Children and first-time pilots want to fly indoors and see what the aircraft sees. They need a small ducted quadcopter with a camera that sends its picture to video goggles. It has to hold its place over a floor without satellite signals, show up in a dim room, and survive walls and furniture. A child changes the battery without tools and must not be able to fit it the wrong way round. Damaged propellers are replaced at home with a small screwdriver.

The buyer is a toy brand that sells through chain stores and reopens the price every year. It wants few pieces, and bought items that more than one supplier can deliver. The aircraft works with the kit's 2.4 GHz handset, its Wi-Fi goggles and its USB Micro-B charging lead.

The maker is a contract manufacturer of small electric toys. It has moulding, die casting, stamping, turning, wire forming, die cutting, printing and board assembly, with regional suppliers of motors, cells, cameras, radio modules and fasteners.

| Need | Target or limit |
|---|---|
| Volume | 100,000 a year |
| Factory cost, aircraft with battery | 25 US dollars at most |
| Overall size | 170 x 200 x 50 mm at most |
| Flying mass | 150 g at most |
| Hover on one charge | 0.13 h (about 8 min) at 28 W |
| Full thrust | at least 1.5 times the weight |
| Camera view | level to straight down, 90 degrees, from the handset |
| Knock on the camera or a motor's mounting | 30 N, no damage |
| Hand force on battery or power button | 50 N, no damage |
| Charging | 5 V, within 4 h, only with the cell at 0 to 45 °C |
| Guarding | a hand brushing over the rotors does not reach a turning blade |

---

**What each rotor must lift**

At the 150 g limit, 1.5 times the weight is 2.2 N, or 0.55 N from each rotor. The pieces add up to an estimated 141 g, so hover takes 0.141 × 9.81 / 4 = 0.35 N each. I draw the aircraft belly up, as it lies when frame and canopy are joined; "above" and "below" here mean in flight.

**1. Propeller size: 60 mm in a 64 mm duct**

Rotors stand 73 mm apart along the aircraft and 102 mm across. With the guards' bands that makes 152 x 181 mm. A 76 mm propeller would add 16 mm to both the spacing and the band, giving 184 mm, which is over the length limit. A 45 mm propeller needs a third more ideal power for the same thrust, and the 28 W budget has none to give. The tip gap is about 2 mm, so the duct is mainly a bumper.

**2. Brushless motors on a single cell**

A common 8.5 mm coreless motor gives some 0.4 N with such a propeller, too little at the mass limit. I take a bought 1503 brushless motor of 9,000 rpm/V, driving directly.

- Torque: 1.06 mN m per ampere above 0.35 A idle. Hover at 2.9 A gives 2.7 mN m, against 3.0 rated. Full thrust at 4.5 A gives 4.4, the peak allowed.
- Voltage: 22,700 rpm needs 2.5 V, and 4.5 A through 0.15 ohm takes 0.7 V. That makes 3.2 V, so one 3.7 V cell is enough if the pack itself loses no more than 0.5 V. Two cells would add balancing and cost.
- Current: four motors take 18 A. The 1,200 mAh, 25C cell can give 30 A.
- Bearings: each 1.5 mm shaft runs in two ball bearings, and a clip on it passes the 0.55 N thrust to the one in the base.

**3. One frame carries thrust and landings**

Each motor sits in a 21 mm cup below its duct, on three spokes that rise to the ring. Separate motor arms would mean four more pieces and their screws. The price aim decides for one ABS moulding of rings, spokes, cups, deck and nose. Spokes are 4.4 mm deep. Two are 3.3 mm wide; the third is 5.1 mm, with a 2.9 mm channel for three 0.7 mm leads. Three nests in the cup place and clock the motor before four M1.6 screws hold it.

**4. Guards that come off**

Propellers and their screws go in from above, so ribs moulded into the canopy would bar the propeller's way. Two separate polypropylene grilles each span a front and a rear duct and snap on with six hooks. Fins on the canopy spread the hooks. The catches are undercut by 8 degrees, so a pull draws them in. At the hub the ribs stand 7.6 mm clear. They cover little more than the outer half of each duct, which saves mass and leaves the rest open.

**5. A camera that tilts and gives way**

A servo on the tilt axis needs 13.6 mm along its shaft, but between the head and the body's side there are only 7 mm. The servo therefore lies behind the head and drives it through two 7.5 mm cranks and a 20 mm link.

- The cranks swing 45 degrees each way from square to the link, so the lever never falls below 7.5 × cos 45° = 5.3 mm.
- A spring draws the head toward level and takes up the play. Its 2.6 N mm at most, plus an estimated 0.8 from the ribbon, stays below the servo's steady 5.
- A 30 N knock at the lens's lower edge makes 30 × 8.2 = 246 N mm; the servo stalls at 15. A slot in the link lets the head swing down to its stop while the crank stands still.

**6. A battery that fits one way**

The pack slides in from the tail. Its eight flanges, 12 mm long, hook behind lips with 5.5 mm gaps, so it cannot drop in from below. An off-centre rib meets a post if the pack is reversed. One acetal spring carries two squeeze tabs and two barbs. Under a 50 N pull each barb bears on 1.7 x 0.7 mm, or 21 MPa.

The cell holds 1,200 mAh. One of 1,000 mAh would be empty after 3.7 Wh / 28 W = 0.132 h, and with 15 % kept in reserve it would last only 0.11 h. The larger cell is 9.4 mm thick instead of 7.8 and has 1 mm to swell, so the pack's cover stands 1.8 mm below the belly ahead of it. The skids on the cover still reach 0.5 mm lower.

The charger sits in the pack, so a spare charges on its own. It works at 0.4 A, because 0.3 A would take 4 h before the final taper, and a thermistor on the cell stops it outside 0 to 45 °C.

**7. Boards, leads and heat**

The main board holds controller, sensors, radio and four motor drivers. A bought Wi-Fi module with a downward camera gives picture and position hold. Blue light strips lie inside the rings. No lead runs between frame and canopy, so with pack, grilles and screws out the canopy lifts off freely. Motor plugs pass through 6.4 x 3.6 mm windows in the deck. The module's 1 W goes into a finned heat sink, and twenty slots in the canopy let the warm air out.

A post behind the power switch takes the finger's force: 50 N on its 2 mm end is 16 MPa.

**Making, at 100,000 a year**

- Frame and canopy: moulded ABS, 1 mm walls, at least 1 degree of draft on the outer walls except the canopy's 1.7 mm high rim, parted at their common seam. Steel reaches the lead keepers and battery lips through windows, without side slides.
- Grilles: moulded polypropylene, for hooks that flex.
- Propellers: moulded polycarbonate, two hands, gated in the middle of the hub's top.
- Camera shell and back: moulded ABS, drawn along the lens.
- Bezel, servo strap, button, battery base and cover: moulded ABS.
- Crank, link and battery latch: moulded acetal, for sliding and bending.
- Landing pads: die-cut adhesive foam. Tilt spring: coiled stainless wire.
- Main and pack boards: etched, placed and soldered.
- Bought: motors, cell, servo, cameras, video module, heat sink, light strips, power switch, thermistor, connectors and just two kinds of screw.

**Assembly and service**

1. Build and test the boards, camera head, and servo on its strap.
2. Screw motors into the frame; lay their leads and stick in the lights.
3. Fit the video board, click in the head, press on its ribbon plug and add the heat sink.
4. Screw down the main board and connect it.
5. Fit the servo, crank and spring. The open frame can now be tested.
6. Lower the frame onto the canopy and button; drive sixteen screws.
7. Fit propellers, pads and grilles, then slide in the welded pack.

For a new propeller the owner unclips a grille and undoes two screws.

**Check against the brief**

- Volume: not shown. Moulding and stock bought parts suit it, but cavities, cycle times and the supply of 400,000 motors a year have to be worked out.
- Cost: not costed. A priced parts list has to come in at 25 dollars or less before moulds are ordered. The single frame, two screw kinds, one-cell supply and stock motors and video module serve it.
- Size: met, 152 x 181 x 45 mm against 170 x 200 x 50.
- Mass: to be weighed with the changes below. Adding up the pieces gives an estimated 141 g, of which the larger cell and its deeper cover take 4 g more than a 1,000 mAh pack would. The changes must fit into the 9 g left.
- Hover: not shown. At 28 W with 15 % kept in reserve, 1.2 Ah × 3.7 V × 0.85 / 28 W = 0.135 h, just 4 % over the limit and without the cell's losses at 7.6 A. At the 30 W expected below it is 0.126 h, slightly short until the blades are reshaped. If a discharge at 28 W falls short of 0.13 h, the cell must grow.
- Power: likely missed, to be tested. At 28 W the motors take 4 × 2.8 A × 2.36 V = 26.4 W, and electronics and lights about 1.6 W. That lifts 0.33 N a rotor; the estimated 141 g needs 0.346 N, which takes the motors to 26.4 × (0.346 / 0.33)^1.5 = 28.3 W, and the aircraft to 30 W. At 150 g, 0.37 N a rotor would take the motors to 26.4 × (0.37 / 0.33)^1.5 = 31 W, and the aircraft to 33 W. The changes must stay light, and the blades must be reshaped until a thrust stand, with the new ribs in place, shows the changed aircraft hovering within 28 W.
- Thrust: to be tested at low charge, with the new ribs in place. At 3.7 V it is 1.6 times the estimated weight, but just 1.5 times 150 g, which leaves nothing for the ribs to take. The reshaped blades must win that back within the motors' 4.5 A.
- Camera view: met, 90 degrees, once the servo is set to make up about 1 degree of play in the link's pins. The stops lie just beyond both ends.
- Camera knock: missed in one case. A shove toward level while the head is tilted loads the servo's gears, because the slot yields only downward. The servo crank needs a clutch that slips above the 3.4 N mm of spring and ribbon but below the servo's 15, and its own stop at level to reset it, because the slot lets the crank run on past the head's. Head-on knocks are to be tested on the axles and their jaws.
- Motor-mount knock: to be tested on the spokes.
- Hand force: to be tested; the latch and switch-post stresses above are moderate for their plastics.
- Charging: time to be tested. 1,200 mAh / 0.4 A = 3 h, plus the final taper. The temperature window is built in.
- Guarding: missed. Most of the inner half of each duct is open, and an estimated 4 N push bends the ribs to the blades. Ribs must span the whole duct, close and stiff enough to keep a child's fingers off the blades; the thrust they cost is to be measured. From below, only three spokes stand before blades about 5 mm inside the ring, so the frame needs such ribs too.
- Kit: open. The buyer has yet to give the handset's radio protocol and the goggles' video format, which radio and Wi-Fi module must match. The pack has an opening for the Micro-B socket.
- Position hold and lights: to be tested in a dim room, where the downward camera sees least.
- Walls and furniture: crashes are to be tested on rings, nose and grilles.
- Suppliers: a second source has yet to be found for each bought item.

**Blades still within reach**

The model that follows doesn't yet have the new ribs on grilles and frame, the reshaped blades or the servo crank's clutch. The ribs hold up its release; blades and clutch must be settled before moulds are ordered.

design.py (build123d, millimetres) builds the pieces and their assembly, and ends with product, the parts list, where each made piece names the folder of its shop programs. Its other words: bodies: what moves as one, the first standing still; joins: how the copies of a body hold; joints: a tree, each at 0 in the pose drawn; after: joints that move first; holds_by: the pair that keeps a setting, or hand, or load; stops: copies that meet at the end of a range; loops: pins that close a linkage; followers: pushed along until they touch; springs: their two ends; cables: drawn only; order: each copy with the way it comes from, and how far; show: about six seconds of the product at work; comes_out: pulls right out; limbs: a latch, tab or flap that bends as part of its piece; yearly: how many are made in a year; spec: the ratings, loads, sizes and flows of such a product; turn: leaves its place by turning; drives: what moves each axis; tools: tool points with their payload; balances: it walks, flies, swims or balances. Part 1 of 3:

FILE: design.py
"""Ducted camera quadcopter, lying on its back: +x runs to the tail, +z to the belly."""

import functools
import math

from build123d import *


# Shells
WALL = 1
DRAFT = 1
LEAD_IN = 0.3
ROTOR_X, ROTOR_Y = 36.5, 51
Z_LID, Z_SEAM, Z_DECK, Z_RING, Z_BELLY, Z_SKID = 23.3, 25, 30, 32, 42.7, 45
BORE_R = 32
BULGE_AT, BULGE_R = (24.7, 23.7), 13  # centre (radius, height) and radius of the ring's outer wall
VALLEY_Y, CUSP_Y = 69.5, 38  # centres of the blends between two rings
COVE, COVE_END = 1.2, 250  # the blend between rings and deck, and the angle at which it meets the battery's sill
PIP_AT, PIP_D = (33.3, 68), 1.4
SEAM_NOTCH_AT, SEAM_NOTCH = -125, (4, 0.8)
BODY_HALF = 17
TAIL, TAIL_EDGE_R = [(57, 15), (65.5, 31)], 2.2
CHEEK = [(-65.6, 12.8), (-62.3, 16), (-56, 17.5)]
CHEEK_TOP, CHEEK_LEAN, CHEEK_R, CORNER_R, CHEEK_EDGE_R = (30.2, 32.3), 24, 5, 5, 1.8
NOSE_BLEND_AT, NOSE_BLEND_R = (-62, 19.8), (2.9, 4.6)
HUMP_REAR, HUMP_KNEE, HUMP_TOE = -20, -37.5, (-52.5, 30.5)
HUMP_R, BELLY_EDGE_R, BELLY_DRAFT = 18, 3.2, 2
FORK_X, FORK_HALF, FORK_LIP = -44.6, 10.8, 29.3
# The canopy's fuselage: x, half width, height of the crest, fullness
CROWN = [(-66, 17.4, 13.5, 4), (-64.5, 17.4, 9, 3.9), (-61, 17.4, 5.9, 3.5), (-54, 17.4, 2.9, 3.1), (-44, 17.4, 0.6, 2.8), (-34, 17.4, 0, 2.6), (-23, 17.4, 1, 2.4),
         (-11, 17.4, 3.7, 2.3), (2, 17.4, 6.8, 2.3), (15, 17.4, 9.1, 2.3), (28, 17.4, 10.9, 2.4), (40, 17.2, 13.2, 2.4), (48, 16.2, 15.9, 2.3), (53, 14.4, 19, 2.2), (55.5, 12.4, 22.4, 2.2)]
CROWN_DRAFT, NOSE_DRAFT = 2, 3
VENT, VENT_X, VENT_Y, VENT_STEP, VENTS = (1.4, 7), -35, 4.6, 3, 10  # warm air leaves over the heat sink and the main board

# Spokes and motor cups; angles start at the nearer end of the aircraft and turn outward
SPOKE_ANGLES, LEAD_ANGLE = (-10, 110), -130
SPOKE_W, SPOKE_SLOT, LEAD_SPOKE_W, LEAD_SLOT = 3.3, 1.1, 5.1, 2.9
SPOKE_H, SPOKE_KNEE, KNEE_R = 4.4, 12.5, 6
KEEPER = (21.5, 28)
Z_GROOVE = 30.3
CUP_R, Z_CUP, Z_SKIRT, Z_MOTOR = 10.6, 42.2, 35, 37.6
CUP_FLOOR = 1
PAD_D, PAD_T, Z_PAD = 18.2, 1.5, 41.7
WINDOW_AT, WINDOW = (10, 21.8), (6.4, 3.6)  # a motor's plug passes here, and through a like hole in its cup
HOOK_ANGLES, HOOK_W, NOTCH_R, Z_NOTCH = (-22, 57, 137), 5.2, 34.4, 29
CATCH_R, UNDERCUT = 35.2, 8  # the notch's floor and the hook's catch fall inward, so that a pull draws the hook in
RAMP_TIP, RAMP_T = (35, 20.7), 1  # radius and height at which a fin on the canopy begins to spread a hook

# Screws
SCREW_D, SCREW_L, PILOT_D, CLEAR_D = 1.4, 4, 1.1, 1.6
WELL_D, BOSS_D, Z_HEAD, Z_COLLAR = 3, 3, 28.7, 31.3
RIM_SCREW_R = 35.2
QUARTER_SCREWS = [(ROTOR_X + RIM_SCREW_R, ROTOR_Y), (ROTOR_X, ROTOR_Y + RIM_SCREW_R), (54, 17.7)]
SHELL_SCREWS = [(i * x, j * y) for x, y in QUARTER_SCREWS for i in (1, -1) for j in (1, -1)] + [(0, j * y) for y in (59, 24) for j in (1, -1)]
DIMPLE_Y = 48.6
M16_D, M16_CLEAR, M16_PITCH, M16_L = 1.6, 1.8, 0.35, 3

# Motor 1503, from its mounting face toward the propeller
CAN_D, CAN_FROM, CAN_TO, MOTOR_H = 18.5, 2.8, 9, 10
MOTOR_PCD, MOTOR_BASE_D, MOTOR_BASE_T = 9, 15, 2  # it mounts by four M1.6 on this circle
SCALLOP_R, NEST_H = 3.2, 1.5  # three nests in its cup enter the scallops of its base
STATOR_D, STACK_H, STACK_FROM, TEETH, POLES = 15, 3, 4, 9, 12
SHAFT_D, TUBE_D, BEARING_D, BEARING_W = 1.5, 5.4, 4, 2
BEARINGS_AT = (0.6, 5.6)
PROP_SCREW_R = 3.6  # two M1.6 in its cap drive the propeller
Z_PROP = Z_MOTOR - MOTOR_H

# Propeller, from its seat; blade rows are radius, leading edge (across, height), trailing edge, thickness
HUB_D, HUB_H, HUB_WEB, HUB_WALL, HUB_WELL = 14.4, 5.8, 1.3, 1.1, 3.5
BLADE = [
    (5.4, -3.6, -4.9, 3.6, -0.9, 1.3),
    (10, -5.6, -5.3, 4.9, -0.9, 1.2),
    (16, -6.6, -5.2, 5.5, -0.9, 1.2),
    (22, -6.1, -4.7, 5.3, -1, 1.2),
    (27, -5, -4.1, 4.7, -1.3, 1.2),
    (28.8, -4, -3.7, 4.4, -1.4, 1),
    (29.6, -2.7, -3.3, 4.1, -1.5, 0.6),
]
AEROFOIL = [(0.2, 1), (0.5, 1), (0.84, 0.95)]  # share of the chord, share of the thickness
BLADE_EDGES, CAMBER, TIP_ROW = (0.4, 0.25), 0.04, 4
SHAFT_HOLE_L = 4.2
MARK_D, MARK_H = 1.6, 0.2  # two dots mark the clockwise propellers and their ducts, on the canopy's side
ROTORS = {"front right": (-1, -1, 1, 87), "front left": (-1, 1, -1, 37), "rear left": (1, 1, 1, 12), "rear right": (1, -1, -1, 100)}  # quarter, hand, angle

# Grille
BAND_GAP, BAND_T, BAND_Z, BAND_END = 0.6, 1.3, (22.6, 25), -33
RIB_W, RIB_T = 1.9, 1.5
DOME = [(0, 12.7), (24, 14.2), (37, Z_LID - RIB_T)]  # underside: radius, height
GRILLE_RING_AT, GRILLE_RING_R = (0, 2), 16.8
KNOT_R, KNOT_D, KNOTS = 0.8, 3, [(-16.4, -1.4), (14.2, -6.9)]  # blends where ribs meet, and a round pad at each end of the ring
RIBS = [[(-33, -1.8), (1, -1.8), (15.5, -7.8), (33, -19.3)], [(6, -3.8), (-15.8, 34.8)], [(1, 5.2), (31.7, 21.4)]]

# Camera head and its drive
PIVOT_X, PIVOT_Z = -54.3, 19.2
HEAD_R, HEAD_HALF, HEAD_REAR, HEAD_DRAFT, HEAD_WALL = 10.8, 9.8, 6.3, 2, 1.2
RIBBON_W, BACK_T, BACK_EDGE_R = 8, 1.2, 0.6
RIBBON_T = 0.07  # a single-layer flex, soft enough for the return spring
BARREL_R, BARREL_FACE, BARREL_BLEND, BARREL_EDGE_R = 9.2, -11.8, 1.2, 0.5
BEZEL_D, BEZEL_T = 13.6, 1.2
AXLE_D, AXLE_PLAY, WEB_Y, WEB_T = 3, 0.2, 12.8, 1.1
JAW, JAW_MOUTH = 2.6, 2.92  # each axle clicks in between two jaws of the frame
HEAD_SCREW_Y = 6.5
CRANK, LINK, LINK_SLOPE, PIN_D, LINK_Y, LINK_T, LINK_W = 7.5, 20, 15, 1.6, 10.1, 1.1, 3.6
TILT = 90
CRANK_LEAN = TILT / 2 - LINK_SLOPE  # both cranks swing evenly about the square to the link
RELIEF = 11.2  # a slot in the link: a knock swings the head to its stop and leaves the servo alone
BAYONET = (1.7, 0.9)  # reach and thickness of the tab that keeps the link on the head's pin
LEVEL_GAP, DOWN_GAP, STOP_Y = 0.1, 0.7, 7.4
# The spring draws the head toward level with 1.2 to 2.6 N mm, so all play of pins, axles and gears lies to one side
SPRING_D, SPRING_WIRE, SPRING_COILS, SPRING_FREE = 2.2, 0.2, 38, 11.4
SPRING_ARM, SPRING_Y, ANCHOR_X, ANCHOR_D = 5, -11.2, -31, 1.2
SERVO_X = PIVOT_X + LINK * math.cos(math.radians(LINK_SLOPE))
SERVO_Z = PIVOT_Z - LINK * math.sin(math.radians(LINK_SLOPE))
SERVO_L, SERVO_W, SERVO_Y = 16.2, 8.2, (-6.4, 7.2)
SERVO_SHAFT, SERVO_FLAT, SERVO_GRIP = 3, 1.2, 1.8
EAR_D, EAR_T, EAR_OUT = 3.2, 1, 1.8  # it lies flat, by one ear at its end and one at its foot
SERVO_EARS = [(SERVO_L - SERVO_W / 2 + EAR_OUT, 0), (0, SERVO_Y[0] - EAR_OUT)]
CRANK_H, CRANK_T = 4, 1.2
STRAP_X, STRAP_Y, STRAP_T = (-36, -24.9), 13.8, 1.4
STRAP_SCREWS = [(STRAP_X[0], -STRAP_Y), (STRAP_X[1], -STRAP_Y), (STRAP_X[1], STRAP_Y)]
Z_STRAP = SERVO_Z + SERVO_W / 2
MODULE_W, MODULE_T, LENS_D, LENS_L = 8, 2.6, 6.4, 3.4
FLOW_X, FLOW_DISH_D = -29.4, 11.4

# Battery pack
PACK_FRONT, PACK_TAIL = -19.3, [(52.5, BODY_HALF), (58, 10.8), (59.2, 0)]
Z_PACK = 32.1
Z_PACK_IN = Z_PACK + WALL
Z_COVER = 44.5  # the cover stands proud of the belly, to make room for the cell
TAB_X, TAB_H, TAB_OUT = (23.8, 32.6), 3.9, 19
SKID_AT, SKID_L, NOSE_SKID_L, SKID_W, SKID_RAKE, SKID_EDGE_R = (43.6, 12.9), 12.3, 14, 1.6, 1.8, 0.3
CELL, CELL_X, CELL_GAP = (55, 25, 9.4), 22, 0.5  # it has 1 to swell
LUG_X, LUG_L, FLANGE_L, RAIL_Y = [-8.5 + 18.5 * k for k in range(4)], 13, 12, 7.1  # a flange is longer than the gap between two lugs
FLARE = (2.5, 0.9, 0.4)  # length, width and height of the lead-in at each lug's mouth and each flange's nose
PACK_KEY_Y, PACK_KEY_X = 3, (50, 56)  # a rib under the pack passes a post on the deck; tail first, it meets it
Z_KEEL, Z_RAIL, RAIL_T, RAIL_PLAY = 30.1, 30.9, 1.5, 0.2
SILL_Y, BARB_X, BARB, CATCH_PLAY = 15.6, (20.8, 23.8), 0.7, 0.5
GUIDE_Y, TIP_TAPER = 12.8, (7.2, 0.7)  # ribs centre the cell, and the arms' tapered tips stay 0.6 outside them when squeezed
ARM_Y, ARM_T, ARM_ROOT, LATCH_REAR = 14.2, 1.5, 36, 52.6
TAB_WALL, TAB_STOP = 1.65, [(23.4, 16.1), (32.6, BODY_HALF)]  # a squeezed tab lands on this edge of the base
PACK_BOARD, PACK_BOARD_X, Z_PACK_BOARD = (11.8, 31, 0.8), -12.3, 35
PACK_PEGS, PEG_D = [(3.7, 13.5), (3.7, -13.5)], 1.8
USB_Y, BLADE_PITCH, PACK_SOCKET_X = -9.4, 4, -2.65
Z_BLADES, CELL_TAB_Y = 37.9, 3
NTC, NTC_AT, NTC_PADS = (4, 0.6, 1.8), (5, 38.4), [(0.1, -14.3), (1.5, -14.3)]  # the thermistor lies on the cell's side

# Boards
BOARD, BOARD_X, Z_BOARD = (56, 30, 1), 5, 23.5
BOARD_HOLES = [(x, y) for x in (-21.4, 25.4) for y in (-12.4, 12.4)]
LOCATOR_D, LOCATOR_STEP = 1.2, 3  # pegs that place a board before it is screwed
BOARD_PEGS = [(x - LOCATOR_STEP, y) for x, y in BOARD_HOLES[1:3]]
# Sockets at the main board's edges: the back of each on the board, and the way its mouth faces
PITCH, MOTOR_PITCH, SOCKET_W, SOCKET_L, PLUG_L = 1.5, 2, 3.5, 4.5, 6
SOCKET_Y, LEG_IN = 10.1, 1.2
MOTOR_SOCKETS = {name: (i * WINDOW_AT[0] - BOARD_X, j * SOCKET_Y, j * 90) for name, (i, j, _, _) in ROTORS.items()}
LAMP_SOCKETS = {name: (i * 3.2 - BOARD_X, j * SOCKET_Y, j * 90) for name, (i, j, _, _) in ROTORS.items()}
SERVO_SOCKET, VIDEO_SOCKET = (-25.4, -7.2), (-25.4, 7.2)  # these two stand upright under the board
SUPPLY_PADS, AERIAL_PAD = [(-25.4, j * BLADE_PITCH / 2) for j in (-1, 1)], (26.4, -5)
POST_D = 3.2
VIDEO_BOARD, VIDEO_X, VIDEO_HOLE_Y, VIDEO_PEG = (16, 23, 0.8), -33, 9.3, (-5, -9.3)
Z_VIDEO = Z_BELLY - 0.5 - LENS_L - MODULE_T  # the downward camera stands on the board
SHIELD_X, SHIELD_H, SINK, FINS, FIN_T = 1.8, 1.6, (10, 15, 9), 7, 0.6
RIBBON_SOCKET, RIBBON_SOCKET_X = (3, 10, 1.2), -6
PLUG_X, PLUG_HALF, PLUG_FLANGE = (-23, HUMP_REAR), 4.1, ((-22.6, -21.3), 5.6)  # the flanges slide into grooves of the frame
BUTTON_X, BUTTON_D, Z_BUTTON, Z_FLANGE, Z_SLEEVE, SWITCH_H = 24, 7, 10.4, 12.2, 16.6, 1.6  # the cap lies flush
KEY_GAP, KEY_TRAVEL, TAB_TURN = 0.4, 0.25, 5.5
BACKING_AT = (24.6, -1.2)  # a post behind the switch takes the finger's force
LAMP_FROM, LAMP_STEP, LAMPS, STRIP_Z = -42, 37, 6, (25.5, 27.5)

LOW = (Align.CENTER, Align.CENTER, Align.MIN)
TAN = math.tan(math.radians(DRAFT))


def polar(r, angle):
    return r * math.cos(math.radians(angle)), r * math.sin(math.radians(angle))


LINK_PIN, SPRING_PIN = polar(CRANK, 90 + CRANK_LEAN), polar(SPRING_ARM, -TILT / 2)  # x and z from the head's pivot


def both_sides(points):
    """An outline from its half at +y, listed along x."""
    return [*points, *[(x, -y) for x, y in reversed(points) if y]]


def block(xs, ys, zs):
    """A box between two values on each axis."""
    low = [min(v) for v in (xs, ys, zs)]
    return Solid.make_box(*[max(v) - min(v) for v in (xs, ys, zs)], Plane(low))


def post(d, z0, z1, at=(0, 0), draft=DRAFT):
    """A round post or core pin that is d across at z0 and narrows toward z1."""
    place, shrink = Plane((*at, z0), z_dir=(0, 0, z1 - z0)), abs(z1 - z0) * math.tan(math.radians(draft))
    return Solid.make_cone(d / 2, d / 2 - shrink, abs(z1 - z0), place) if draft else Solid.make_cylinder(d / 2, abs(z1 - z0), place)


def rod(d, a, b):
    return Solid.make_cylinder(d / 2, (Vector(b) - Vector(a)).length, Plane(a, z_dir=Vector(b) - Vector(a)))


def pin(d, a, b):
    """A rod with a lead-in at its end b."""
    length = (Vector(b) - Vector(a)).length
    return Plane(a, z_dir=Vector(b) - Vector(a)) * turned([(0, 0), (d / 2, 0), (d / 2, length - LEAD_IN), (d / 2 - LEAD_IN / 2, length), (0, length)])


def pilot(z0, z1, at):
    """The hole for a tapping screw, with a lead-in at its mouth z0."""
    neck = z0 + math.copysign(LEAD_IN, z1 - z0)
    return Pos(*at) * turned([(0, z0), (SCREW_D / 2, z0), (PILOT_D / 2, neck), (PILOT_D / 2, z1), (0, z1)])


def rib(xs, ys, z0, z1, draft=DRAFT):
    """A rib or core blade with its root at z0, which narrows toward z1."""
    with BuildPart() as part:
        with BuildSketch(Plane((sum(xs) / 2, sum(ys) / 2, z0), x_dir=(1, 0, 0), z_dir=(0, 0, z1 - z0))):
            Rectangle(abs(xs[1] - xs[0]), abs(ys[1] - ys[0]))
        extrude(amount=abs(z1 - z0), taper=draft)
    return part.part


def plan(points, inset=0, corner=0):
    """A polygon with rounded corners, drawn in by inset."""
    with BuildSketch() as sketch:
        area = sum(a[0] * b[1] - a[1] * b[0] for a, b in zip(points, [*points[1:], points[0]]))
        Polygon(*(points if area > 0 else points[::-1]), align=None)
        if inset:
            offset(amount=-inset, kind=Kind.INTERSECTION, mode=Mode.REPLACE)
        if corner:
            fillet(sketch.vertices(), corner - inset)
    return sketch.sketch


def rounded(points, corners):
    """A polygon with the corners {index: radius} rounded."""
    with BuildSketch() as sketch:
        add(plan(points))
        for index, radius in corners.items():
            fillet(sketch.vertices().sort_by_distance((*points[index], 0))[0], radius)
    return sketch.sketch


def turned(points, start=0, sweep=360, corners=None):
    """A solid of revolution about z from its section (radius, height)."""
    with BuildPart() as part:
        with BuildSketch(Plane.XZ.rotated((0, 0, start))):
            add(rounded(points, corners or {}))
        revolve(axis=Axis.Z, revolution_arc=sweep)
    return part.part


def pair(*shapes):
    """The shapes and their mirror images on the other side of the aircraft."""
    return [s for shape in shapes for s in (shape, shape.mirror(Plane.XZ))]


def four(*shapes):
    """The shapes, drawn about a rotor's axis, at all four ducts."""
    placed = [Pos(ROTOR_X, ROTOR_Y) * shape for shape in shapes]
    return pair(*placed, *[shape.mirror(Plane.YZ) for shape in placed])


def in_duct(i, j, r, angle, z, aside=0):
    """A point given about a rotor's axis, shifted aside of that radius."""
    (x, y), (u, v) = polar(r, angle), polar(aside, angle + 90)
    return [i * (ROTOR_X + x + u), j * (ROTOR_Y + y + v), z]


def ring_r(z, inset=0):
    """The outer radius of a duct ring at a height."""
    return BULGE_AT[0] + math.sqrt((BULGE_R - inset) ** 2 - (z - BULGE_AT[1]) ** 2)


def spoke_top(r):
    return Z_CUP - (Z_CUP - Z_RING) * max(r - SPOKE_KNEE, 0) / (BORE_R - SPOKE_KNEE)


# Frame


def duct_disc(inset, low):
    top = Z_RING - inset
    middle = (low + top) / 2
    with BuildPart() as disc:
        with BuildSketch(Plane.XZ):
            with BuildLine():
                Polyline((ring_r(top, inset), top), (0, top), (0, low), (ring_r(low, inset), low))
                ThreePointArc((ring_r(low, inset), low), (ring_r(middle, inset), middle), (ring_r(top, inset), top))
            make_face()
        revolve(axis=Axis.Z)
    return disc.part


def blend_r(centre_y, z, inset=0):
    """The radius of the blend between two rings."""
    return math.hypot(ROTOR_X, centre_y - ROTOR_Y) - ring_r(z, inset) + 0.3


def saddle(inset, low):
    """What joins the front and the rear ring of one side."""
    top = Z_RING - inset
    with BuildPart() as part:
        with BuildSketch(Plane.XY.offset(low)):
            add(plan([(-ROTOR_X, ROTOR_Y), (0, CUSP_Y), (ROTOR_X, ROTOR_Y), (0, VALLEY_Y)]))
        extrude(amount=top - low)
        for y, foot in ((VALLEY_Y, Z_SEAM), (CUSP_Y, Z_DECK - inset - 0.5)):
            section = [(0, foot - 2), (blend_r(y, foot, inset), foot - 2), (blend_r(y, foot, inset), foot), (blend_r(y, top, inset), top), (0, top)]
            add(Pos(0, y) * turned(section), mode=Mode.SUBTRACT)
    return part.part


def cove(foot, wall, start, sweep):
    """A blend between the deck and a round wall, from the wall's radius at the deck and a little above it."""
    out = math.copysign(2 * COVE, foot - wall)
    section = [(foot + out, Z_DECK), (foot, Z_DECK), (wall, Z_DECK + 1.5 * COVE), (wall - out / 8, Z_DECK - 0.3), (foot + out, Z_DECK - 0.3)]
    return turned(section, start, sweep, {1: 1.7 * COVE})


def coves():
    cusp, high = math.degrees(math.atan2(ROTOR_Y - CUSP_Y, ROTOR_X)), Z_DECK + 1.5 * COVE
    between = Pos(0, CUSP_Y) * cove(blend_r(CUSP_Y, Z_DECK), blend_r(CUSP_Y, high), cusp, 180 - 2 * cusp)
    return [*four(cove(ring_r(Z_DECK), ring_r(high), 180 + cusp, COVE_END - 180 - cusp)), *pair(between)]


def side_view(points, half, corners):
    """An outline in x and z with the corners {index: radius} rounded, drawn out to both sides."""
    with BuildPart() as part:
        with BuildSketch(Plane.XZ):
            add(rounded(points, corners))
        extrude(amount=half, both=True)
    return part.part


def hump(inset, low):
    """The belly ahead of the battery."""
    slope = math.atan2(Z_BELLY - HUMP_TOE[1], HUMP_KNEE - HUMP_TOE[0])
    knee, top = HUMP_KNEE + inset * math.tan(slope / 2), Z_BELLY - inset
    rear = [(HUMP_REAR - inset - (z - Z_PACK) * TAN, z) for z in (top, low)]
    half = [(BODY_HALF - inset - (z - Z_PACK) * math.tan(math.radians(BELLY_DRAFT)), z) for z in (top + 1, low - 1)]
    with BuildPart() as part:
        add(side_view([(knee - (top - low) / math.tan(slope), low), (knee, top), *rear], 20, {1: HUMP_R - inset}))
        with BuildSketch(Plane.YZ):
            add(plan([*half, *[(-y, z) for y, z in reversed(half)]]))
        extrude(amount=-80, mode=Mode.INTERSECT)
        edges = [e for e in part.edges() if abs(e.center().Y) > 10 and e.center().Z > low + 1 and e.center().X < HUMP_REAR - 3]
        fillet(edges, BELLY_EDGE_R - inset)
        split(bisect_by=Plane.YZ.offset(HUMP_TOE[0]))
    return part.part


def cheeks(inset, low):
    """The nose, before the fork is cut for the camera."""
    front, (nose, top) = CHEEK[0][0] + inset, (z - inset for z in CHEEK_TOP)
    lean = math.tan(math.radians(CHEEK_LEAN))
    levels = []
    for z in (low, top + 0.5):
        outline = [(x + (z - Z_SEAM) * TAN, y - (z - Z_SEAM) * lean) for x, y in [*CHEEK, (FORK_X + 10, CHEEK[-1][1])]]
        levels.append(Plane.XY.offset(z) * plan(both_sides(outline), inset * 1.05, CORNER_R).face())
    with BuildPart() as part:
        loft(levels, ruled=True)
        add(side_view([(front - 0.1, low - 1), (front - 0.1, nose), (FORK_X + 3, top), (FORK_X + 3, low - 1)], 20, {1: CHEEK_R - inset}), mode=Mode.INTERSECT)
        crest = part.faces().filter_by(lambda face: face.normal_at().Z > 0.6 and abs(face.normal_at().Y) < 0.01)
        fillet([e for face in crest for e in face.edges() if abs(e.center().Y) > FORK_HALF - 3], CHEEK_EDGE_R - inset)
    return part.part


def nose_blend_plan(inset):
    return plan([(-57.5, 13), NOSE_BLEND_AT, (-52, 31), (-47, 13)], inset)


def nose_blend(inset, low):
    """What joins a cheek to its ring."""
    top, (foot, shoulder) = Z_DECK + 0.4 - inset, (r + inset for r in NOSE_BLEND_R)
    with BuildPart() as part:
        with BuildSketch(Plane.XY.offset(low)):
            add(nose_blend_plan(inset))
        extrude(amount=top - low)
        add(Pos(*NOSE_BLEND_AT) * turned([(0, Z_LID), (foot, Z_LID), (foot, Z_SEAM), (shoulder, top), (0, top)]), mode=Mode.SUBTRACT)
    return part.part


def tail_plan(inset):
    return plan(both_sides([(ROTOR_X - 3, TAIL[1][1]), TAIL[1], TAIL[0]]), inset)


def tail(inset, low):
    """The deck's rear end; its two slanted edges are rounded."""
    (x, y), (u, v) = TAIL
    top, r, length = Z_RING - inset, TAIL_EDGE_R - inset, math.dist(*TAIL)
    face = -inset - (top - r - low) * TAN
    waste = [(face, top), (face - 2 * r, top), (face - 2 * r, top + 1), (1, top + 1), (1, top - r - 0.1), (face + 0.02, top - r - 0.1)]
    along = Pos(x, y) * Rot(0, 0, -math.degrees(math.atan2(u - x, v - y))) * Pos(0, length)
    with BuildPart() as part:
        with BuildSketch(Plane.XY.offset(low)):
            add(tail_plan(inset))
        extrude(amount=top - low, taper=DRAFT)
        add(pair(along * side_view(waste, length, {0: r})), mode=Mode.SUBTRACT)
    return part.part


def fork(inset, z0, z1):
    """The opening for the camera head; it widens from the seam toward z1."""
    with BuildPart() as part:
        with BuildSketch(Plane.XY.offset(z0)) as narrow:
            add(plan(both_sides([(-80, FORK_HALF), (FORK_X, FORK_HALF)]), -inset, 1.3))
        with BuildSketch(Plane.XY.offset(z1)) as wide:
            add(plan(both_sides([(-80, FORK_HALF), (FORK_X, FORK_HALF)]), -inset - abs(z1 - z0) * TAN, 1.3))
        loft(ruled=True)
    return part.part


def bore(grow=0):
    """The duct's bore, or the back of its wall, which leans the other way."""
    seam, lean = BORE_R + grow + (Z_RING - Z_SEAM) * TAN, TAN if grow else -TAN
    return turned([(0, Z_LID - 1), *[(seam + (z - Z_SEAM) * lean, z) for z in (Z_LID - 1, Z_RING + 1)], (0, Z_RING + 1)])


def notch_floor(r):
    return Z_NOTCH + (r - CATCH_R) * math.tan(math.radians(UNDERCUT))


def frame_recesses(grow):
    """What sinks into the frame from the belly side, enlarged by grow."""
    floor = [(r, notch_floor(r) - grow) for r in (NOTCH_R - 2 * grow, 41)]
    notch = side_view([*floor, *[(r, Z_RING + 1) for r, _ in floor[::-1]]], HOOK_W / 2 + 0.2 + grow, {})
    groove = block((BORE_R - 1, BORE_R + 5.5), (-LEAD_SLOT / 2 - grow, LEAD_SLOT / 2 + grow), (Z_GROOVE - grow, Z_RING + 1))
    wells = [post(WELL_D + 0.1 + 2 * grow, Z_RING + 0.5, Z_HEAD - grow, at) for at in SHELL_SCREWS]
    bay = block((HUMP_REAR + 1, 70), (-SILL_Y - grow, SILL_Y + grow), (Z_DECK - grow, Z_RING + 1))
    return [*four(*[Rot(0, 0, a) * notch for a in HOOK_ANGLES], Rot(0, 0, LEAD_ANGLE) * groove), *wells, bay]


@functools.cache
def frame_skin(inset):
    """The frame's outer body without its spokes; with an inset, the room under it."""
    low = Z_SEAM - 0.5 * bool(inset)
    with BuildPart() as skin:
        with BuildSketch(Plane.XY.offset(low)):
            Rectangle(2 * ROTOR_X, 2 * ROTOR_Y)
        extrude(amount=Z_DECK - inset - low)
        add(tail(inset, low))
        add([*four(duct_disc(inset, low)), *pair(saddle(inset, low), nose_blend(inset, low)), hump(inset, low), cheeks(inset, low)])
        if not inset:
            add(coves())
        add([*four(bore(inset)), fork(inset, low - 1, Z_BELLY), *frame_recesses(inset)], mode=Mode.SUBTRACT)
    return skin.part


def spoke_slots(grow=0):
    """The open channels along the three spokes."""
    slots = []
    for angle, width in [*[(a, SPOKE_SLOT) for a in SPOKE_ANGLES], (LEAD_ANGLE, LEAD_SLOT)]:
        depth = SPOKE_H - 1.1 + grow
        floor = Z_GROOVE - grow
        level = SPOKE_KNEE + (Z_CUP - depth - floor) * (BORE_R - SPOKE_KNEE) / (Z_CUP - Z_RING)
        end = BORE_R + (1.2 if angle == LEAD_ANGLE else 0.2)
        side = [(CUP_R - 1.6, Z_CUP - depth), (SPOKE_KNEE, Z_CUP - depth), (level, floor), (end, floor), (end, Z_CUP + 1), (CUP_R - 1.6, Z_CUP + 1)]
        half = width / 2 + grow + (Z_CUP + 1 - Z_RING) * TAN
        slots.append(Rot(0, 0, angle) * (side_view(side, 3, {}) & rib((0, end + 1), (-half, half), Z_CUP + 1.1, floor - 1)))
    return slots


def keeper():
    """The tongue that keeps the motor leads in their channel."""
    a, b = KEEPER
    side = [(a, spoke_top(a)), (b, spoke_top(b)), (b, spoke_top(b) - 1), (a, spoke_top(a) - 1)]
    return Rot(0, 0, LEAD_ANGLE) * Pos(0, -0.7) * side_view(side, LEAD_SLOT / 2 - 0.3, {})


def keeper_window():
    """Steel reaches the keeper's underside through the channel's floor."""
    a, b = KEEPER
    side = [(a, spoke_top(a) - 0.5), (b, spoke_top(b) - 0.5), (b, Z_SEAM), (a, Z_SEAM)]
    return Rot(0, 0, LEAD_ANGLE) * Pos(0, -0.55) * side_view(side, LEAD_SLOT / 2 - 0.45, {})


def motor_screws():
    return [polar(MOTOR_PCD / 2, LEAD_ANGLE + 45 + 90 * k) for k in range(4)]


def motor_nests():
    """They place and clock the motor before its screws go in"""
    r, tip = SCALLOP_R - 0.1, Z_MOTOR - NEST_H
    nest = turned([(r - 1, Z_MOTOR), (r, Z_MOTOR), (r - 0.02, tip + 0.5), (r - 0.4, tip), (r - 0.97, tip)], 120, 120)
    return [Rot(0, 0, LEAD_ANGLE + 90 * k) * Pos(MOTOR_BASE_D / 2, 0) * nest for k in (1, 2, 3)]


@functools.cache
def spider():
    """A motor cup on its three spokes."""
    floor = Z_MOTOR + CUP_FLOOR
    reach = BORE_R + 0.6
    with BuildPart() as part:
        with BuildSketch(Plane.XY.offset(Z_CUP)) as star:
            Circle(CUP_R - 0.15)
            for angle, width in [*[(a, SPOKE_W) for a in SPOKE_ANGLES], (LEAD_ANGLE, LEAD_SPOKE_W)]:
                Rectangle(reach + 1, width + 0.2, rotation=angle, align=(Align.MIN, Align.CENTER))
            fillet([v for v in star.vertices() if math.hypot(v.X, v.Y) < CUP_R and abs(v.Y) > 0.01], 2)
        extrude(amount=Z_SEAM - Z_CUP, taper=DRAFT)
        backs = [(r, spoke_top(r) - SPOKE_H) for r in (reach, SPOKE_KNEE, 0)]
        add(turned([(0, Z_CUP), (SPOKE_KNEE, Z_CUP), (BORE_R, Z_RING), (reach, Z_RING), *backs], corners={1: KNEE_R, 5: KNEE_R - SPOKE_H}), mode=Mode.INTERSECT)
        add(post(2 * CUP_R, Z_CUP, Z_SKIRT))
        add([post(2 * CUP_R - 2.1, Z_CUP, floor), post(2 * CUP_R - 2.2, Z_SKIRT, Z_MOTOR), *spoke_slots()], mode=Mode.SUBTRACT)
        add([keeper_window()], mode=Mode.SUBTRACT)
        add([keeper(), *motor_nests(), turned([(6.7, floor), (7.7, floor), (7.65, Z_PAD), (6.75, Z_PAD)], LEAD_ANGLE + 32, 296)])  # the ledge under the pad
        lead_hole = Rot(0, 0, LEAD_ANGLE) * block((5.3, 5.3 + WINDOW[1]), (-WINDOW[0] / 2, WINDOW[0] / 2), (Z_MOTOR, floor))
        add([lead_hole, post(BEARING_D + 0.4, floor, Z_MOTOR), *[post(M16_CLEAR, floor, Z_MOTOR, at, 0) for at in motor_screws()]], mode=Mode.SUBTRACT)
    return part.part


def lug_windows():
    """The room under the lips; it rises toward each mouth."""
    lip, windows = Z_RAIL + RAIL_PLAY, []
    for x in LUG_X:
        front, mouth = x - LUG_L / 2, x + LUG_L / 2
        side = [(front, Z_DECK - 2), (mouth, Z_DECK - 2), (mouth, lip + FLARE[2]), (mouth - FLARE[0], lip), (front, lip)]
        windows.append(Pos(0, RAIL_Y + 1.4) * side_view(side, 0.7, {}))
    return pair(*windows)


def lug(x):
    """A lip on its wall, flared toward the tail"""
    front, mouth, inside = x - LUG_L / 2, x + LUG_L / 2, RAIL_Y + 0.7
    with BuildPart() as part:
        with BuildSketch(Plane.XY.offset(Z_DECK - 0.3)):
            add(plan([(front, inside), (mouth - FLARE[0], inside), (mouth, inside + FLARE[1]), (mouth, inside + 2.4), (front, inside + 2.4)]))
        extrude(amount=Z_RING - Z_DECK + 0.3)
    return part.part


def plug_slot():
    return block((HUMP_REAR - 2, HUMP_REAR + 5.4), (-4.2, 4.2), (Z_SEAM, Z_BLADES + 2.5))


def on_main_board(places):
    return [(BOARD_X + x, y) for x, y in places]


def boss_seats():
    """Room for the canopy's bosses."""
    return [post(BOSS_D + 0.3, Z_SEAM, Z_HEAD - WALL, at) for at in SHELL_SCREWS]


def head_side_opening(low, high):
    """Room beside the head for link and spring, between two heights."""
    return block((PIVOT_X - 6, FORK_X + 2), (0.1 - WEB_Y, WEB_Y - 0.1), (low, high))


def frame_openings():
    """Where walls and deck are open: beside and behind the camera head, for the battery plug, under the lips, and at the seam under each lead."""
    swing = rod(2 * CRANK + LINK_W + 0.6, (PIVOT_X, -WEB_Y, PIVOT_Z), (PIVOT_X, WEB_Y, PIVOT_Z)) & head_side_opening(Z_SEAM - 1, Z_RING)
    side = swing + (head_side_opening(Z_SEAM - 1, FORK_LIP - 1.3) & block((PIVOT_X, 0), (-WEB_Y, WEB_Y), (0, Z_RING)))
    rear = block((FORK_X - 1.5, FORK_X + 2), (-FORK_HALF + 1.3, FORK_HALF - 1.3), (Z_SEAM - 1, FORK_LIP))
    notch = Rot(0, 0, SEAM_NOTCH_AT) * block((BORE_R - 1, BORE_R + 2), (-SEAM_NOTCH[0] / 2, SEAM_NOTCH[0] / 2), (Z_SEAM - 1, Z_SEAM + SEAM_NOTCH[1]))
    return [side, rear, plug_slot(), *lug_windows(), *four(notch)]


def locator(at, root, seat, thickness):
    """A post that ends in a peg for a board"""
    return post(2.2 + 2 * (root - seat) * TAN, root, seat, at) + pin(LOCATOR_D, (*at, seat), (*at, seat - thickness - LEAD_IN))


def frame_posts():
    """What stands under the belly for the boards, the battery plug and the servo's strap"""
    (front, _), wide = PLUG_FLANGE
    low = Z_STRAP + STRAP_T
    with BuildPart() as inner:
        add([post(POST_D + 0.2, Z_DECK, Z_BOARD, at) for at in on_main_board(BOARD_HOLES)] + [post(2.2, Z_DECK, Z_BOARD, BACKING_AT)])
        for x, y in on_main_board(BOARD_PEGS):
            add([locator((x, y), Z_DECK, Z_BOARD, BOARD[2]), rib((x, x + LOCATOR_STEP), (y - 0.7, y + 0.7), Z_DECK, Z_BOARD)])
        add([*pair(post(POST_D + 0.2, Z_BELLY, Z_VIDEO, (VIDEO_X, VIDEO_HOLE_Y))), locator((VIDEO_X + VIDEO_PEG[0], VIDEO_PEG[1]), Z_BELLY, Z_VIDEO, VIDEO_BOARD[2])])
        add(post(LENS_D + 2.6, Z_BELLY, Z_BELLY - WALL - 1.2, (FLOW_X, 0)))
        add(pair(rib((front - 1.3, HUMP_REAR), (PLUG_HALF + 0.2, wide + 1.4), Z_BELLY, Z_PACK + 2, 0.5)))
        add(rib((front - 0.2, HUMP_REAR + 1), (-wide - 0.3, wide + 0.3), Z_PACK + 2, Z_BELLY, 0.5), mode=Mode.SUBTRACT)
        for x, y in STRAP_SCREWS:
            add([post(POST_D + 0.4, Z_BELLY, low, (x, y), 0.5), rib((x - 1.2, x + 1.2), (y, math.copysign(BODY_HALF, y)), Z_BELLY, Z_RING - WALL, 0.5)])
        add(hump(WALL / 2, low - 1) + block((HUMP_REAR - 1, 70), (-20, 20), (low - 1, Z_DECK - WALL / 2)), mode=Mode.INTERSECT)
    return inner.part


def tilt_bearing():
    """A web that ends in two jaws round one of the head's axles"""
    tip, mouth = PIVOT_Z - JAW, JAW_MOUTH / 2
    throat = [(-mouth - 0.5, tip - 0.1), (mouth + 0.5, tip - 0.1), (mouth, tip + 1), (mouth, PIVOT_Z), (-mouth, PIVOT_Z), (-mouth, tip + 1)]
    with BuildPart() as web:
        add(rib((PIVOT_X - 4.2, FORK_X - 0.6), (WEB_Y - 0.2, WEB_Y + WEB_T + 0.2), Z_PAD - 3, tip, 0.5))
        add(hump(WALL / 2, Z_SEAM) + cheeks(WALL / 2, Z_SEAM) + block((-70, 0), (0, 20), (0, FORK_LIP)), mode=Mode.INTERSECT)
        add([Pos(PIVOT_X, 0) * side_view(throat, BODY_HALF, {}), rod(AXLE_D + AXLE_PLAY, (PIVOT_X, 0, PIVOT_Z), (PIVOT_X, BODY_HALF, PIVOT_Z))], mode=Mode.SUBTRACT)
    return web.part


@functools.cache
def make_frame():
    seat = Z_HEAD - WALL
    roof = Z_BELLY - WALL
    with BuildPart() as frame:
        add(frame_skin(0))
        add([post(WELL_D + 1.9, Z_SEAM + 1.3, Z_DECK + 0.4, at, 2) for at in SHELL_SCREWS[:8]])
        add([post(WELL_D + 2.1, Z_SEAM + 1.3, Z_COLLAR, at, 4) for at in SHELL_SCREWS[8:12] if at[0] < 0])
        add(four(post(PIP_D, Z_RING - 0.1, Z_RING + 0.2, polar(*PIP_AT), 30)))
        add([frame_skin(WALL), *[post(WELL_D + 0.1, Z_RING + 0.5, Z_HEAD, at) for at in SHELL_SCREWS]], mode=Mode.SUBTRACT)
        add(boss_seats() + frame_openings()[:2], mode=Mode.SUBTRACT)
        sill = block((HUMP_REAR - 0.5, PACK_TAIL[0][0]), (SILL_Y, BODY_HALF - 0.2), (Z_DECK - 0.3, Z_RING))
        key = block((PACK_KEY_X[0] + 3, PACK_KEY_X[1]), (-PACK_KEY_Y - 0.6, 0.6 - PACK_KEY_Y), (Z_DECK - 0.3, Z_RING - 0.2))
        add([*four(spider()), *pair(sill, tilt_bearing(), *map(lug, LUG_X)), key, frame_posts(), Pos(HUMP_REAR - 1.1, 0) * Rot(0, 0, 90) * skid(NOSE_SKID_L)])
        windows = [Pos(i * WINDOW_AT[0], WINDOW_AT[1], Z_DECK - 0.6) * Solid.make_box(*WINDOW, 2.4, Plane((-WINDOW[0] / 2, -WINDOW[1] / 2, -1))) for i in (1, -1)]
        catch = block((BARB_X[0] - 0.3, BARB_X[1] + CATCH_PLAY), (SILL_Y - 0.1, BODY_HALF), (Z_DECK + 0.1, Z_RING + 1))
        dish = post(FLOW_DISH_D + 0.6, Z_BELLY + 0.3, Z_BELLY - 0.3, (FLOW_X, 0), 45)
        pilots = [pilot(z, min(z + 5.5, Z_BELLY - WALL - 0.8), at) for z, at, _ in inner_screws()]
        holes = [post(CLEAR_D, seat - 0.1, Z_HEAD + 0.1, at, 0) for at in SHELL_SCREWS]
        add([*pair(*windows, catch, post(2, Z_RING, Z_RING - 0.3, (0, DIMPLE_Y))), *four(*spoke_slots()[:2]), *frame_openings()[2:], dish, *pilots, *holes], mode=Mode.SUBTRACT)
        add([post(LENS_D + 0.2, roof - 1.2, Z_BELLY, (FLOW_X, 0), 0), post(LENS_D + 0.8, roof - 1.2, roof - 0.7, (FLOW_X, 0), 31)], mode=Mode.SUBTRACT)
    return frame.part


def inner_screws():
    """Height and place of each post that takes a screw from inside, and the thickness that the screw holds."""
    main = [(Z_BOARD, at, BOARD[2]) for at in on_main_board(BOARD_HOLES)]
    video = [(Z_VIDEO, (VIDEO_X, j * VIDEO_HOLE_Y), VIDEO_BOARD[2]) for j in (1, -1)]
    return main + video + [(Z_STRAP + STRAP_T, at, STRAP_T) for at in STRAP_SCREWS]


def skid(length, rake=0.1, corners=(1.2, 1.2)):
    """A low rib to land on, along x."""
    side = [(-length / 2, Z_BELLY - 0.6), (rake - length / 2, Z_SKID), (length / 2 - 0.1, Z_SKID), (length / 2, Z_BELLY - 0.6)]
    with BuildPart() as part:
        add(side_view(side, SKID_W / 2, dict(zip((1, 2), corners))))
        fillet([e for e in part.edges() if abs(e.center().Y) > 0.1 and e.center().Z > Z_BELLY - 0.5], SKID_EDGE_R)
    return part.part


# Canopy


def lid_plan(inset):
    """The outline at the seam."""
    r = ring_r(Z_SEAM) - inset
    with BuildSketch() as sketch:
        for j in (1, -1):
            add(plan([(-ROTOR_X, j * ROTOR_Y), (0, j * CUSP_Y), (ROTOR_X, j * ROTOR_Y), (0, j * VALLEY_Y)]))
            with Locations((0, j * VALLEY_Y)):
                Circle(blend_r(VALLEY_Y, Z_SEAM) + inset, mode=Mode.SUBTRACT)
        add(pair(nose_blend_plan(inset)))
        with Locations(*both_sides([NOSE_BLEND_AT])):
            Circle(NOSE_BLEND_R[0] + inset, mode=Mode.SUBTRACT)
        Rectangle(2 * ROTOR_X, 2 * ROTOR_Y)
        add(tail_plan(inset))
        with GridLocations(2 * ROTOR_X, 2 * ROTOR_Y, 2, 2):
            Circle(r)
    return sketch.sketch


def arch(x, half, crest, fullness, top):
    """A section of the fuselage, from the seam over the crest."""
    lean, points = math.tan(math.radians(CROWN_DRAFT)) * (top - crest), []
    for k in range(17):
        across, down = polar(1, k * 180 / 16)
        r = (abs(across) ** fullness + abs(down) ** fullness) ** (-1 / fullness)
        points.append(Vector(x, r * across * (half - lean * r * down), top - r * down * (top - crest)))
    ways = [Vector(0, -lean, way * (top - crest)) * math.pi / 16 for way in (-1, 1)]
    return Wire([Edge.make_spline(points, ways, parameters=range(17), scale=False), Edge.make_line(points[-1], points[0])])


@functools.cache
def crown(inset):
    """The canopy's fuselage; with an inset, the room in it."""
    top, sections = Z_SEAM + 0.5 * bool(inset), []
    for before, (x, half, crest, fullness), after in zip([CROWN[0], *CROWN], CROWN, [*CROWN[1:], CROWN[-1]]):
        slope = math.atan2(after[2] - before[2], after[0] - before[0])
        sections.append(arch(x - inset * math.sin(slope), half - inset * 1.03, crest + inset * 1.03 * math.cos(slope), fullness, top))
    with BuildPart() as part:
        with BuildSketch(Plane((0, 0, top + 0.1), x_dir=(1, 0, 0), z_dir=(0, 0, -1))):
            add(plan(both_sides([*CHEEK[:2], (CHEEK[2][0] + 8, CHEEK[2][1] + 1.9), (70, CHEEK[2][1] + 1.9)]), inset, CORNER_R))
        extrude(amount=top + 1, taper=NOSE_DRAFT)
        add(Solid.make_loft(sections), mode=Mode.INTERSECT)
    return part.part


@functools.cache
def canopy_skin(inset):
    with BuildPart() as skin:
        with BuildSketch(Plane.XY.offset(Z_LID + inset)):
            add(lid_plan(inset))
        extrude(amount=Z_SEAM - Z_LID - inset + 0.5 * bool(inset))
        add(crown(inset))
        add([*four(bore(inset)), fork(inset, Z_SEAM + 1, -1)], mode=Mode.SUBTRACT)
    return skin.part


def canopy_openings():
    side = head_side_opening(PIVOT_Z - 8, Z_SEAM + 1)
    rear = block((FORK_X - 1.8, FORK_X + 2), (-FORK_HALF + 1.3, FORK_HALF - 1.3), (8.5, Z_SEAM + 1))
    return [side, rear]


def tilt_stop():
    """The head's back meets its front when it is pushed up, and its top when it is pushed past straight down."""
    reach = HEAD_REAR + BACK_T
    with BuildPart() as stop:
        add(rib((PIVOT_X + reach + LEVEL_GAP, FORK_X + 0.8), (STOP_Y - 0.8, STOP_Y + 0.8), PIVOT_Z - reach - DOWN_GAP, 4.5, 0.5))
    return stop.part


def vents():
    xs = [VENT_X + VENT_STEP * k for k in range(VENTS)]
    return pair(*[block((x - VENT[0] / 2, x + VENT[0] / 2), (VENT_Y - VENT[1] / 2, VENT_Y + VENT[1] / 2), (0, Z_BUTTON)) for x in xs])


def hook_ramps():
    """The fins that spread the grilles' hooks as they are pressed on, the walls behind them, and the notches that lead the hooks over the lid's edge"""
    (r, z), rim, middle = RAMP_TIP, ring_r(Z_SEAM), Z_LID + WALL / 2
    slope = (rim + 0.2 - r) / (Z_SEAM - z)
    fin = side_view([(r - 0.9, middle), (r - 0.8, z), (r + 1, z), (rim - 0.3, middle)], RAMP_T / 2, {})
    backing = side_view([(r, middle), (rim - 0.5, middle), (rim - 0.5, Z_SEAM), (r + 0.6, Z_SEAM)], HOOK_W / 2 + 1.4, {})
    notch = side_view([(r - slope, z - 1), (rim + 1, z - 1), (rim + 1, Z_SEAM), (rim + 0.2, Z_SEAM)], HOOK_W / 2 + 0.5, {})
    return [four(*[Rot(0, 0, a) * shape for a in HOOK_ANGLES]) for shape in (fin, backing, notch)]


@functools.cache
def make_canopy():
    seat, floor = Z_HEAD - WALL, Z_LID + WALL
    web = (WEB_Y - 0.15, WEB_Y + WEB_T + 0.15)
    with BuildPart() as inner:
        add(pair(rib((PIVOT_X - 4, PIVOT_X + 4), web, 0, PIVOT_Z - JAW - 0.2, 0.5)))
        add(pair(rib((PIVOT_X - 1.4, PIVOT_X + 1.4), web, 0, PIVOT_Z - (AXLE_D + AXLE_PLAY) / 2, 0.5)))  # a tongue shuts the frame's jaws
        add(post(BUTTON_D + 4.1, Z_BUTTON - 1, Z_SLEEVE, (BUTTON_X, 0)))
        add([post(BOSS_D + 0.4, 8, floor, at, 0.6) for at in SHELL_SCREWS if abs(at[1]) < 20 and at[0] < 0])
        add(crown(WALL / 2) - fork(WALL / 2, Z_SEAM + 1, -1), mode=Mode.INTERSECT)
    lip = ring_r(Z_SEAM + 0.9, WALL) - 0.1
    tongue = [(lip - 0.9, floor - 0.3), (lip + 0.6, floor - 0.3), (lip + 0.6, Z_SEAM), (lip, Z_SEAM), (lip, Z_SEAM + 0.6), (lip - 0.3, Z_SEAM + 0.9), (lip - 0.9, Z_SEAM + 0.9)]
    boss = turned([(0, floor - 0.3), (BOSS_D / 2, floor - 0.3), (BOSS_D / 2 - 0.06, seat - LEAD_IN), (BOSS_D / 2 - 0.2, seat), (0, seat)])
    with BuildPart() as canopy:
        add(canopy_skin(0))
        add([canopy_skin(WALL), *canopy_openings(), *vents()], mode=Mode.SUBTRACT)
        add([inner.part, *pair(tilt_stop()), *four(*[turned(tongue, a, 14) for a in (-44, 6, 68, 113)]), *[Pos(*at) * boss for at in SHELL_SCREWS]])
        fins, backings, notches = hook_ramps()
        add(fins + backings)
        add([post(MARK_D, Z_LID, Z_LID - MARK_H, in_duct(i, j, BORE_R + 2.8, a, 0)[:2], 10) for i, j, hand, _ in ROTORS.values() if hand < 0 for a in (75, 80)])
        pilots = [pilot(seat, floor - 0.1, at) for at in SHELL_SCREWS]
        button = [post(BUTTON_D + 2.1, Z_SLEEVE, Z_FLANGE, (BUTTON_X, 0)), post(BUTTON_D + 0.3, Z_BUTTON - 1, Z_FLANGE, (BUTTON_X, 0), 0)]
        add([*pilots, *button, *notches], mode=Mode.SUBTRACT)
    return canopy.part

# Grille


def dome(low, high):
    """The bowl that the grille's ribs follow, between two heights over its underside."""
    lower, upper = ([(r, z + h) for r, z in DOME] for h in (low, high))
    with BuildPart() as part:
        with BuildSketch(Plane.XZ):
            with BuildLine():
                for line in (lower, upper):
                    Spline(*line, tangents=((1, 0), (1, 1.1)))
                Line(lower[0], upper[0])
                Polyline(lower[-1], (44, lower[-1][1]), (44, upper[-1][1]), upper[-1])
            make_face()
        revolve(axis=Axis.Z)
    return Rot(0, 0, -90) * part.part


def hook_flanks():
    return rib((BORE_R - 2, BORE_R + 10), (-HOOK_W / 2, HOOK_W / 2), BAND_Z[0] - 2, Z_RING)


def hook():
    """It follows the ring's outer wall and drops into a notch."""
    top, heel = Z_NOTCH + 1.9, notch_floor(ring_r(Z_NOTCH) + 0.2) + 0.05
    inner = [(ring_r(z) + gap, z) for z, gap in ((BAND_Z[1], BAND_GAP + 0.1), (27, 0.4), (heel, 0.3))]
    outer = [(ring_r(z) + out, z) for z, out in ((BAND_Z[1], BAND_GAP + BAND_T + 0.15), (28, 1.7), (top, 1.8))]
    with BuildPart() as part:
        with BuildSketch(Plane.XZ) as side:
            with BuildLine():
                ThreePointArc(*inner)
                Polyline(inner[-1], (CATCH_R, Z_NOTCH + 0.05), (CATCH_R, top - 1), (CATCH_R + 1.3, top), outer[-1])
                ThreePointArc(*outer)
                Polyline(outer[0], (outer[0][0], BAND_Z[0]), (inner[0][0], BAND_Z[0]), inner[0])
            make_face()
            fillet(side.vertices().sort_by_distance((*outer[-1], 0))[0], 1)
        extrude(amount=HOOK_W, both=True)
        add(hook_flanks(), mode=Mode.INTERSECT)
        add(block((outer[-1][0] - 0.1, outer[0][0]), (-0.7, 0.7), (top - 0.7, top)), mode=Mode.SUBTRACT)
    return part.part


def band_plan(grow):
    """One ring's outline at the seam, enlarged by grow, up to the middle of the aircraft."""
    valley = (-ROTOR_X, VALLEY_Y - ROTOR_Y)
    with BuildSketch() as sketch:
        add(plan([(0, 0), valley, (-ROTOR_X, 0)]))
        with Locations(valley):
            Circle(blend_r(VALLEY_Y, Z_SEAM) - grow, mode=Mode.SUBTRACT)
        Circle(ring_r(Z_SEAM) + grow)
        add(plan([(-ROTOR_X, -50), (50, -50), (50, 50), (-ROTOR_X, 50)]), mode=Mode.INTERSECT)
    return sketch.sketch


def half_grille():
    edge = RIBS[0][0][1] - RIB_W / 2
    with BuildSketch() as gusset:
        add(plan([(-ROTOR_X, edge), (0, edge), (0, 0), polar(45, 150), (-ROTOR_X, 30)]))
        add(band_plan(BAND_GAP + 0.5), mode=Mode.INTERSECT)
        Circle(BORE_R - 1, mode=Mode.SUBTRACT)
    with BuildPart() as part:
        with BuildSketch():
            with Locations(GRILLE_RING_AT):
                Circle(GRILLE_RING_R + RIB_W / 2)
                Circle(GRILLE_RING_R - RIB_W / 2, mode=Mode.SUBTRACT)
            add(plan([*RIBS[0], (33, -30), (-33, -30)]), mode=Mode.SUBTRACT)
            for line in RIBS:
                for a, b in zip(line, line[1:]):
                    with Locations(((a[0] + b[0]) / 2, (a[1] + b[1]) / 2)):
                        SlotCenterToCenter(math.dist(a, b), RIB_W, rotation=math.degrees(math.atan2(b[1] - a[1], b[0] - a[0])))
            with Locations(*KNOTS):
                Circle(KNOT_D / 2)
            add(gusset.sketch)
            offset(amount=KNOT_R, mode=Mode.REPLACE)
            offset(amount=-KNOT_R, mode=Mode.REPLACE)
        extrude(amount=Z_SEAM)
        add(dome(0, RIB_T), mode=Mode.INTERSECT)
        with BuildSketch(Plane.XY.offset(BAND_Z[0])):
            add(band_plan(BAND_GAP + BAND_T))
            add(band_plan(BAND_GAP), mode=Mode.SUBTRACT)
            add(plan([(0, 0), polar(60, BAND_END), (0, -90), (-60, 0)]), mode=Mode.SUBTRACT)
        extrude(amount=BAND_Z[1] - BAND_Z[0])
        add([Rot(0, 0, a) * hook() for a in HOOK_ANGLES])
    return part.part


@functools.cache
def make_grille():
    with BuildPart() as grille:
        add(Pos(ROTOR_X, 0) * half_grille())
        mirror(about=Plane.YZ)
    return grille.part


# Propellers


def blade_line(row, side):
    """Points across a blade: its middle line (side 0), or its upper or lower face up to the round edges."""
    r, y0, z0, y1, z1, thick = row
    (nose, tail), points = (abs(side) * edge / 2.4 / (y1 - y0) for edge in BLADE_EDGES), []
    for f, t in [(nose, BLADE_EDGES[0]), *[(f, share * thick) for f, share in AEROFOIL], (1 - tail, BLADE_EDGES[1])]:
        points.append(Vector(r, y0 + (y1 - y0) * f, z0 + (z1 - z0) * f - CAMBER * (y1 - y0) * 4 * f * (1 - f) + side * t / 2))
    return points


def blade():
    sections = []
    for row in BLADE:
        upper, middle, lower = (blade_line(row, side) for side in (1, 0, -1))
        faces = [Edge.make_spline(line, parameters=range(5)) for line in (upper, lower[::-1])]
        sections.append(Wire([faces[0], Edge.make_three_point_arc(upper[-1], middle[-1], lower[-1]), faces[1], Edge.make_three_point_arc(lower[0], middle[0], upper[0])]))
    return Solid.make_loft(sections[:TIP_ROW + 1]) + Solid.make_loft(sections[TIP_ROW:])


def prop_screws():
    return [(PROP_SCREW_R, 0), (-PROP_SCREW_R, 0)]


@functools.cache
def make_propeller_ccw():
    """The hub is cored out from its seat, on both sides of the screws' wells"""
    with BuildPart() as propeller:
        add(post(HUB_D, 0, -HUB_H))
        with PolarLocations(0, 3):
            add(blade())
        add(post(HUB_D - 2 * HUB_WALL, 0, HUB_WEB - HUB_H), mode=Mode.SUBTRACT)
        add([post(SHAFT_D + 2 * HUB_WALL + 0.1, -HUB_H, 0), *[post(HUB_WELL + 2 * HUB_WALL, -HUB_H, 0, at) for at in prop_screws()]])
        add([post(HUB_WELL, -HUB_H, -HUB_WEB, at) for at in prop_screws()], mode=Mode.SUBTRACT)
        add([post(SHAFT_D + 0.05, 0, -SHAFT_HOLE_L, draft=0), post(SHAFT_D + 0.65, 0, -0.35, draft=45), *[post(M16_CLEAR, 0, -HUB_WEB, at, 0) for at in prop_screws()]], mode=Mode.SUBTRACT)
    return propeller.part


def make_propeller_cw():
    with BuildPart() as propeller:
        add(make_propeller_ccw())
        mirror(about=Plane.XZ, mode=Mode.REPLACE)
        add([post(MARK_D, -HUB_H, MARK_H - HUB_H, (0, j * (PROP_SCREW_R + 0.6)), 10) for j in (1, -1)], mode=Mode.SUBTRACT)
    return propeller.part


def make_pad():
    with BuildPart() as pad:
        Cylinder(PAD_D / 2, PAD_T, align=LOW)
    return pad.part


# Camera head, about its pivot; the lens looks along -x


def drum(inset):
    r, half = HEAD_R - inset, HEAD_HALF - inset
    rear = HEAD_REAR + 0.5 * bool(inset)
    lean = math.radians(-DRAFT if inset else HEAD_DRAFT)
    with BuildPart() as part:
        with BuildSketch(Plane.XZ):
            with BuildLine():
                start = (r * math.sin(lean), r * math.cos(lean))
                end = (rear, start[1] - (rear - start[0]) * math.tan(lean))
                ThreePointArc(start, (-r, 0), (start[0], -start[1]))
                Polyline(start, end, (rear, -end[1]), (start[0], -start[1]))
            make_face()
        extrude(amount=HEAD_HALF + 1, both=True)
        sides = [(-HEAD_R - 1, half - (HEAD_R + 1) * TAN), (0, half), (rear + 1, half + (rear + 1) * TAN * (1 if inset else -1))]
        with BuildSketch():
            add(plan(both_sides(sides[::2] if inset else sides)))
        extrude(amount=HEAD_R + 1, both=True, mode=Mode.INTERSECT)
        fillet([e for e in part.edges() if abs(e.center().Y) > half - 1 and e.center().X < rear - 0.1 and not (abs(e.center().X) < 0.01 and abs(e.center().Z) < 1)], 0.5 if inset else 1.5)
    return part.part


def along_x(shape):
    """A shape drawn along z, laid along x."""
    return Rot(0, 90, 0) * shape


def head_screws():
    return [(0, HEAD_SCREW_Y), (0, -HEAD_SCREW_Y)]


def ribbon_notch():
    return block((HEAD_REAR - 1.7, HEAD_REAR + 2), (-RIBBON_W / 2 - 0.6, RIBBON_W / 2 + 0.6), (HEAD_R - 2.4, HEAD_R + 1))


def head_room(inset):
    with BuildPart() as room:
        add(drum(inset))
        add(along_x(post(2 * (BARREL_R - inset) + 0.2, -1, BARREL_FACE + BEZEL_T + inset * 0.8)))
    return room.part


def pin_land(at):
    """A flat that runs from the head's widest line to a pin on its left side; the mould parts along it"""
    (x, z), face = at, LINK_Y - 0.1
    end = x + math.copysign(1.1, x)
    with BuildPart() as land:
        with BuildSketch(Plane.XY.offset(z)):
            add(plan([(0, face - 0.7), (0, face - abs(x) * TAN), (x, face), (end, face - 0.05), (end, face - 0.7)]))
        extrude(amount=1.1, both=True)
    return land.part


def link_pin():
    """The link goes over its tab while it points ahead, and is then turned back"""
    (x, z), (reach, thick), neck = LINK_PIN, BAYONET, LINK_Y + LINK_T + 0.2
    return pin_land(LINK_PIN) + [pin(PIN_D, (x, HEAD_HALF - 0.3, z), (x, neck + thick, z)), block((x - reach, x), (neck, neck + thick), (z - thick / 2, z + thick / 2))]


def spring_pin():
    """Headed, for the spring's hook"""
    (x, z), neck = SPRING_PIN, 0.4 - SPRING_Y
    return (pin_land(SPRING_PIN) + [rod(ANCHOR_D, (x, HEAD_HALF - 0.3, z), (x, neck, z)), pin(ANCHOR_D + 0.7, (x, neck, z), (x, neck + 0.9, z))]).mirror(Plane.XZ)
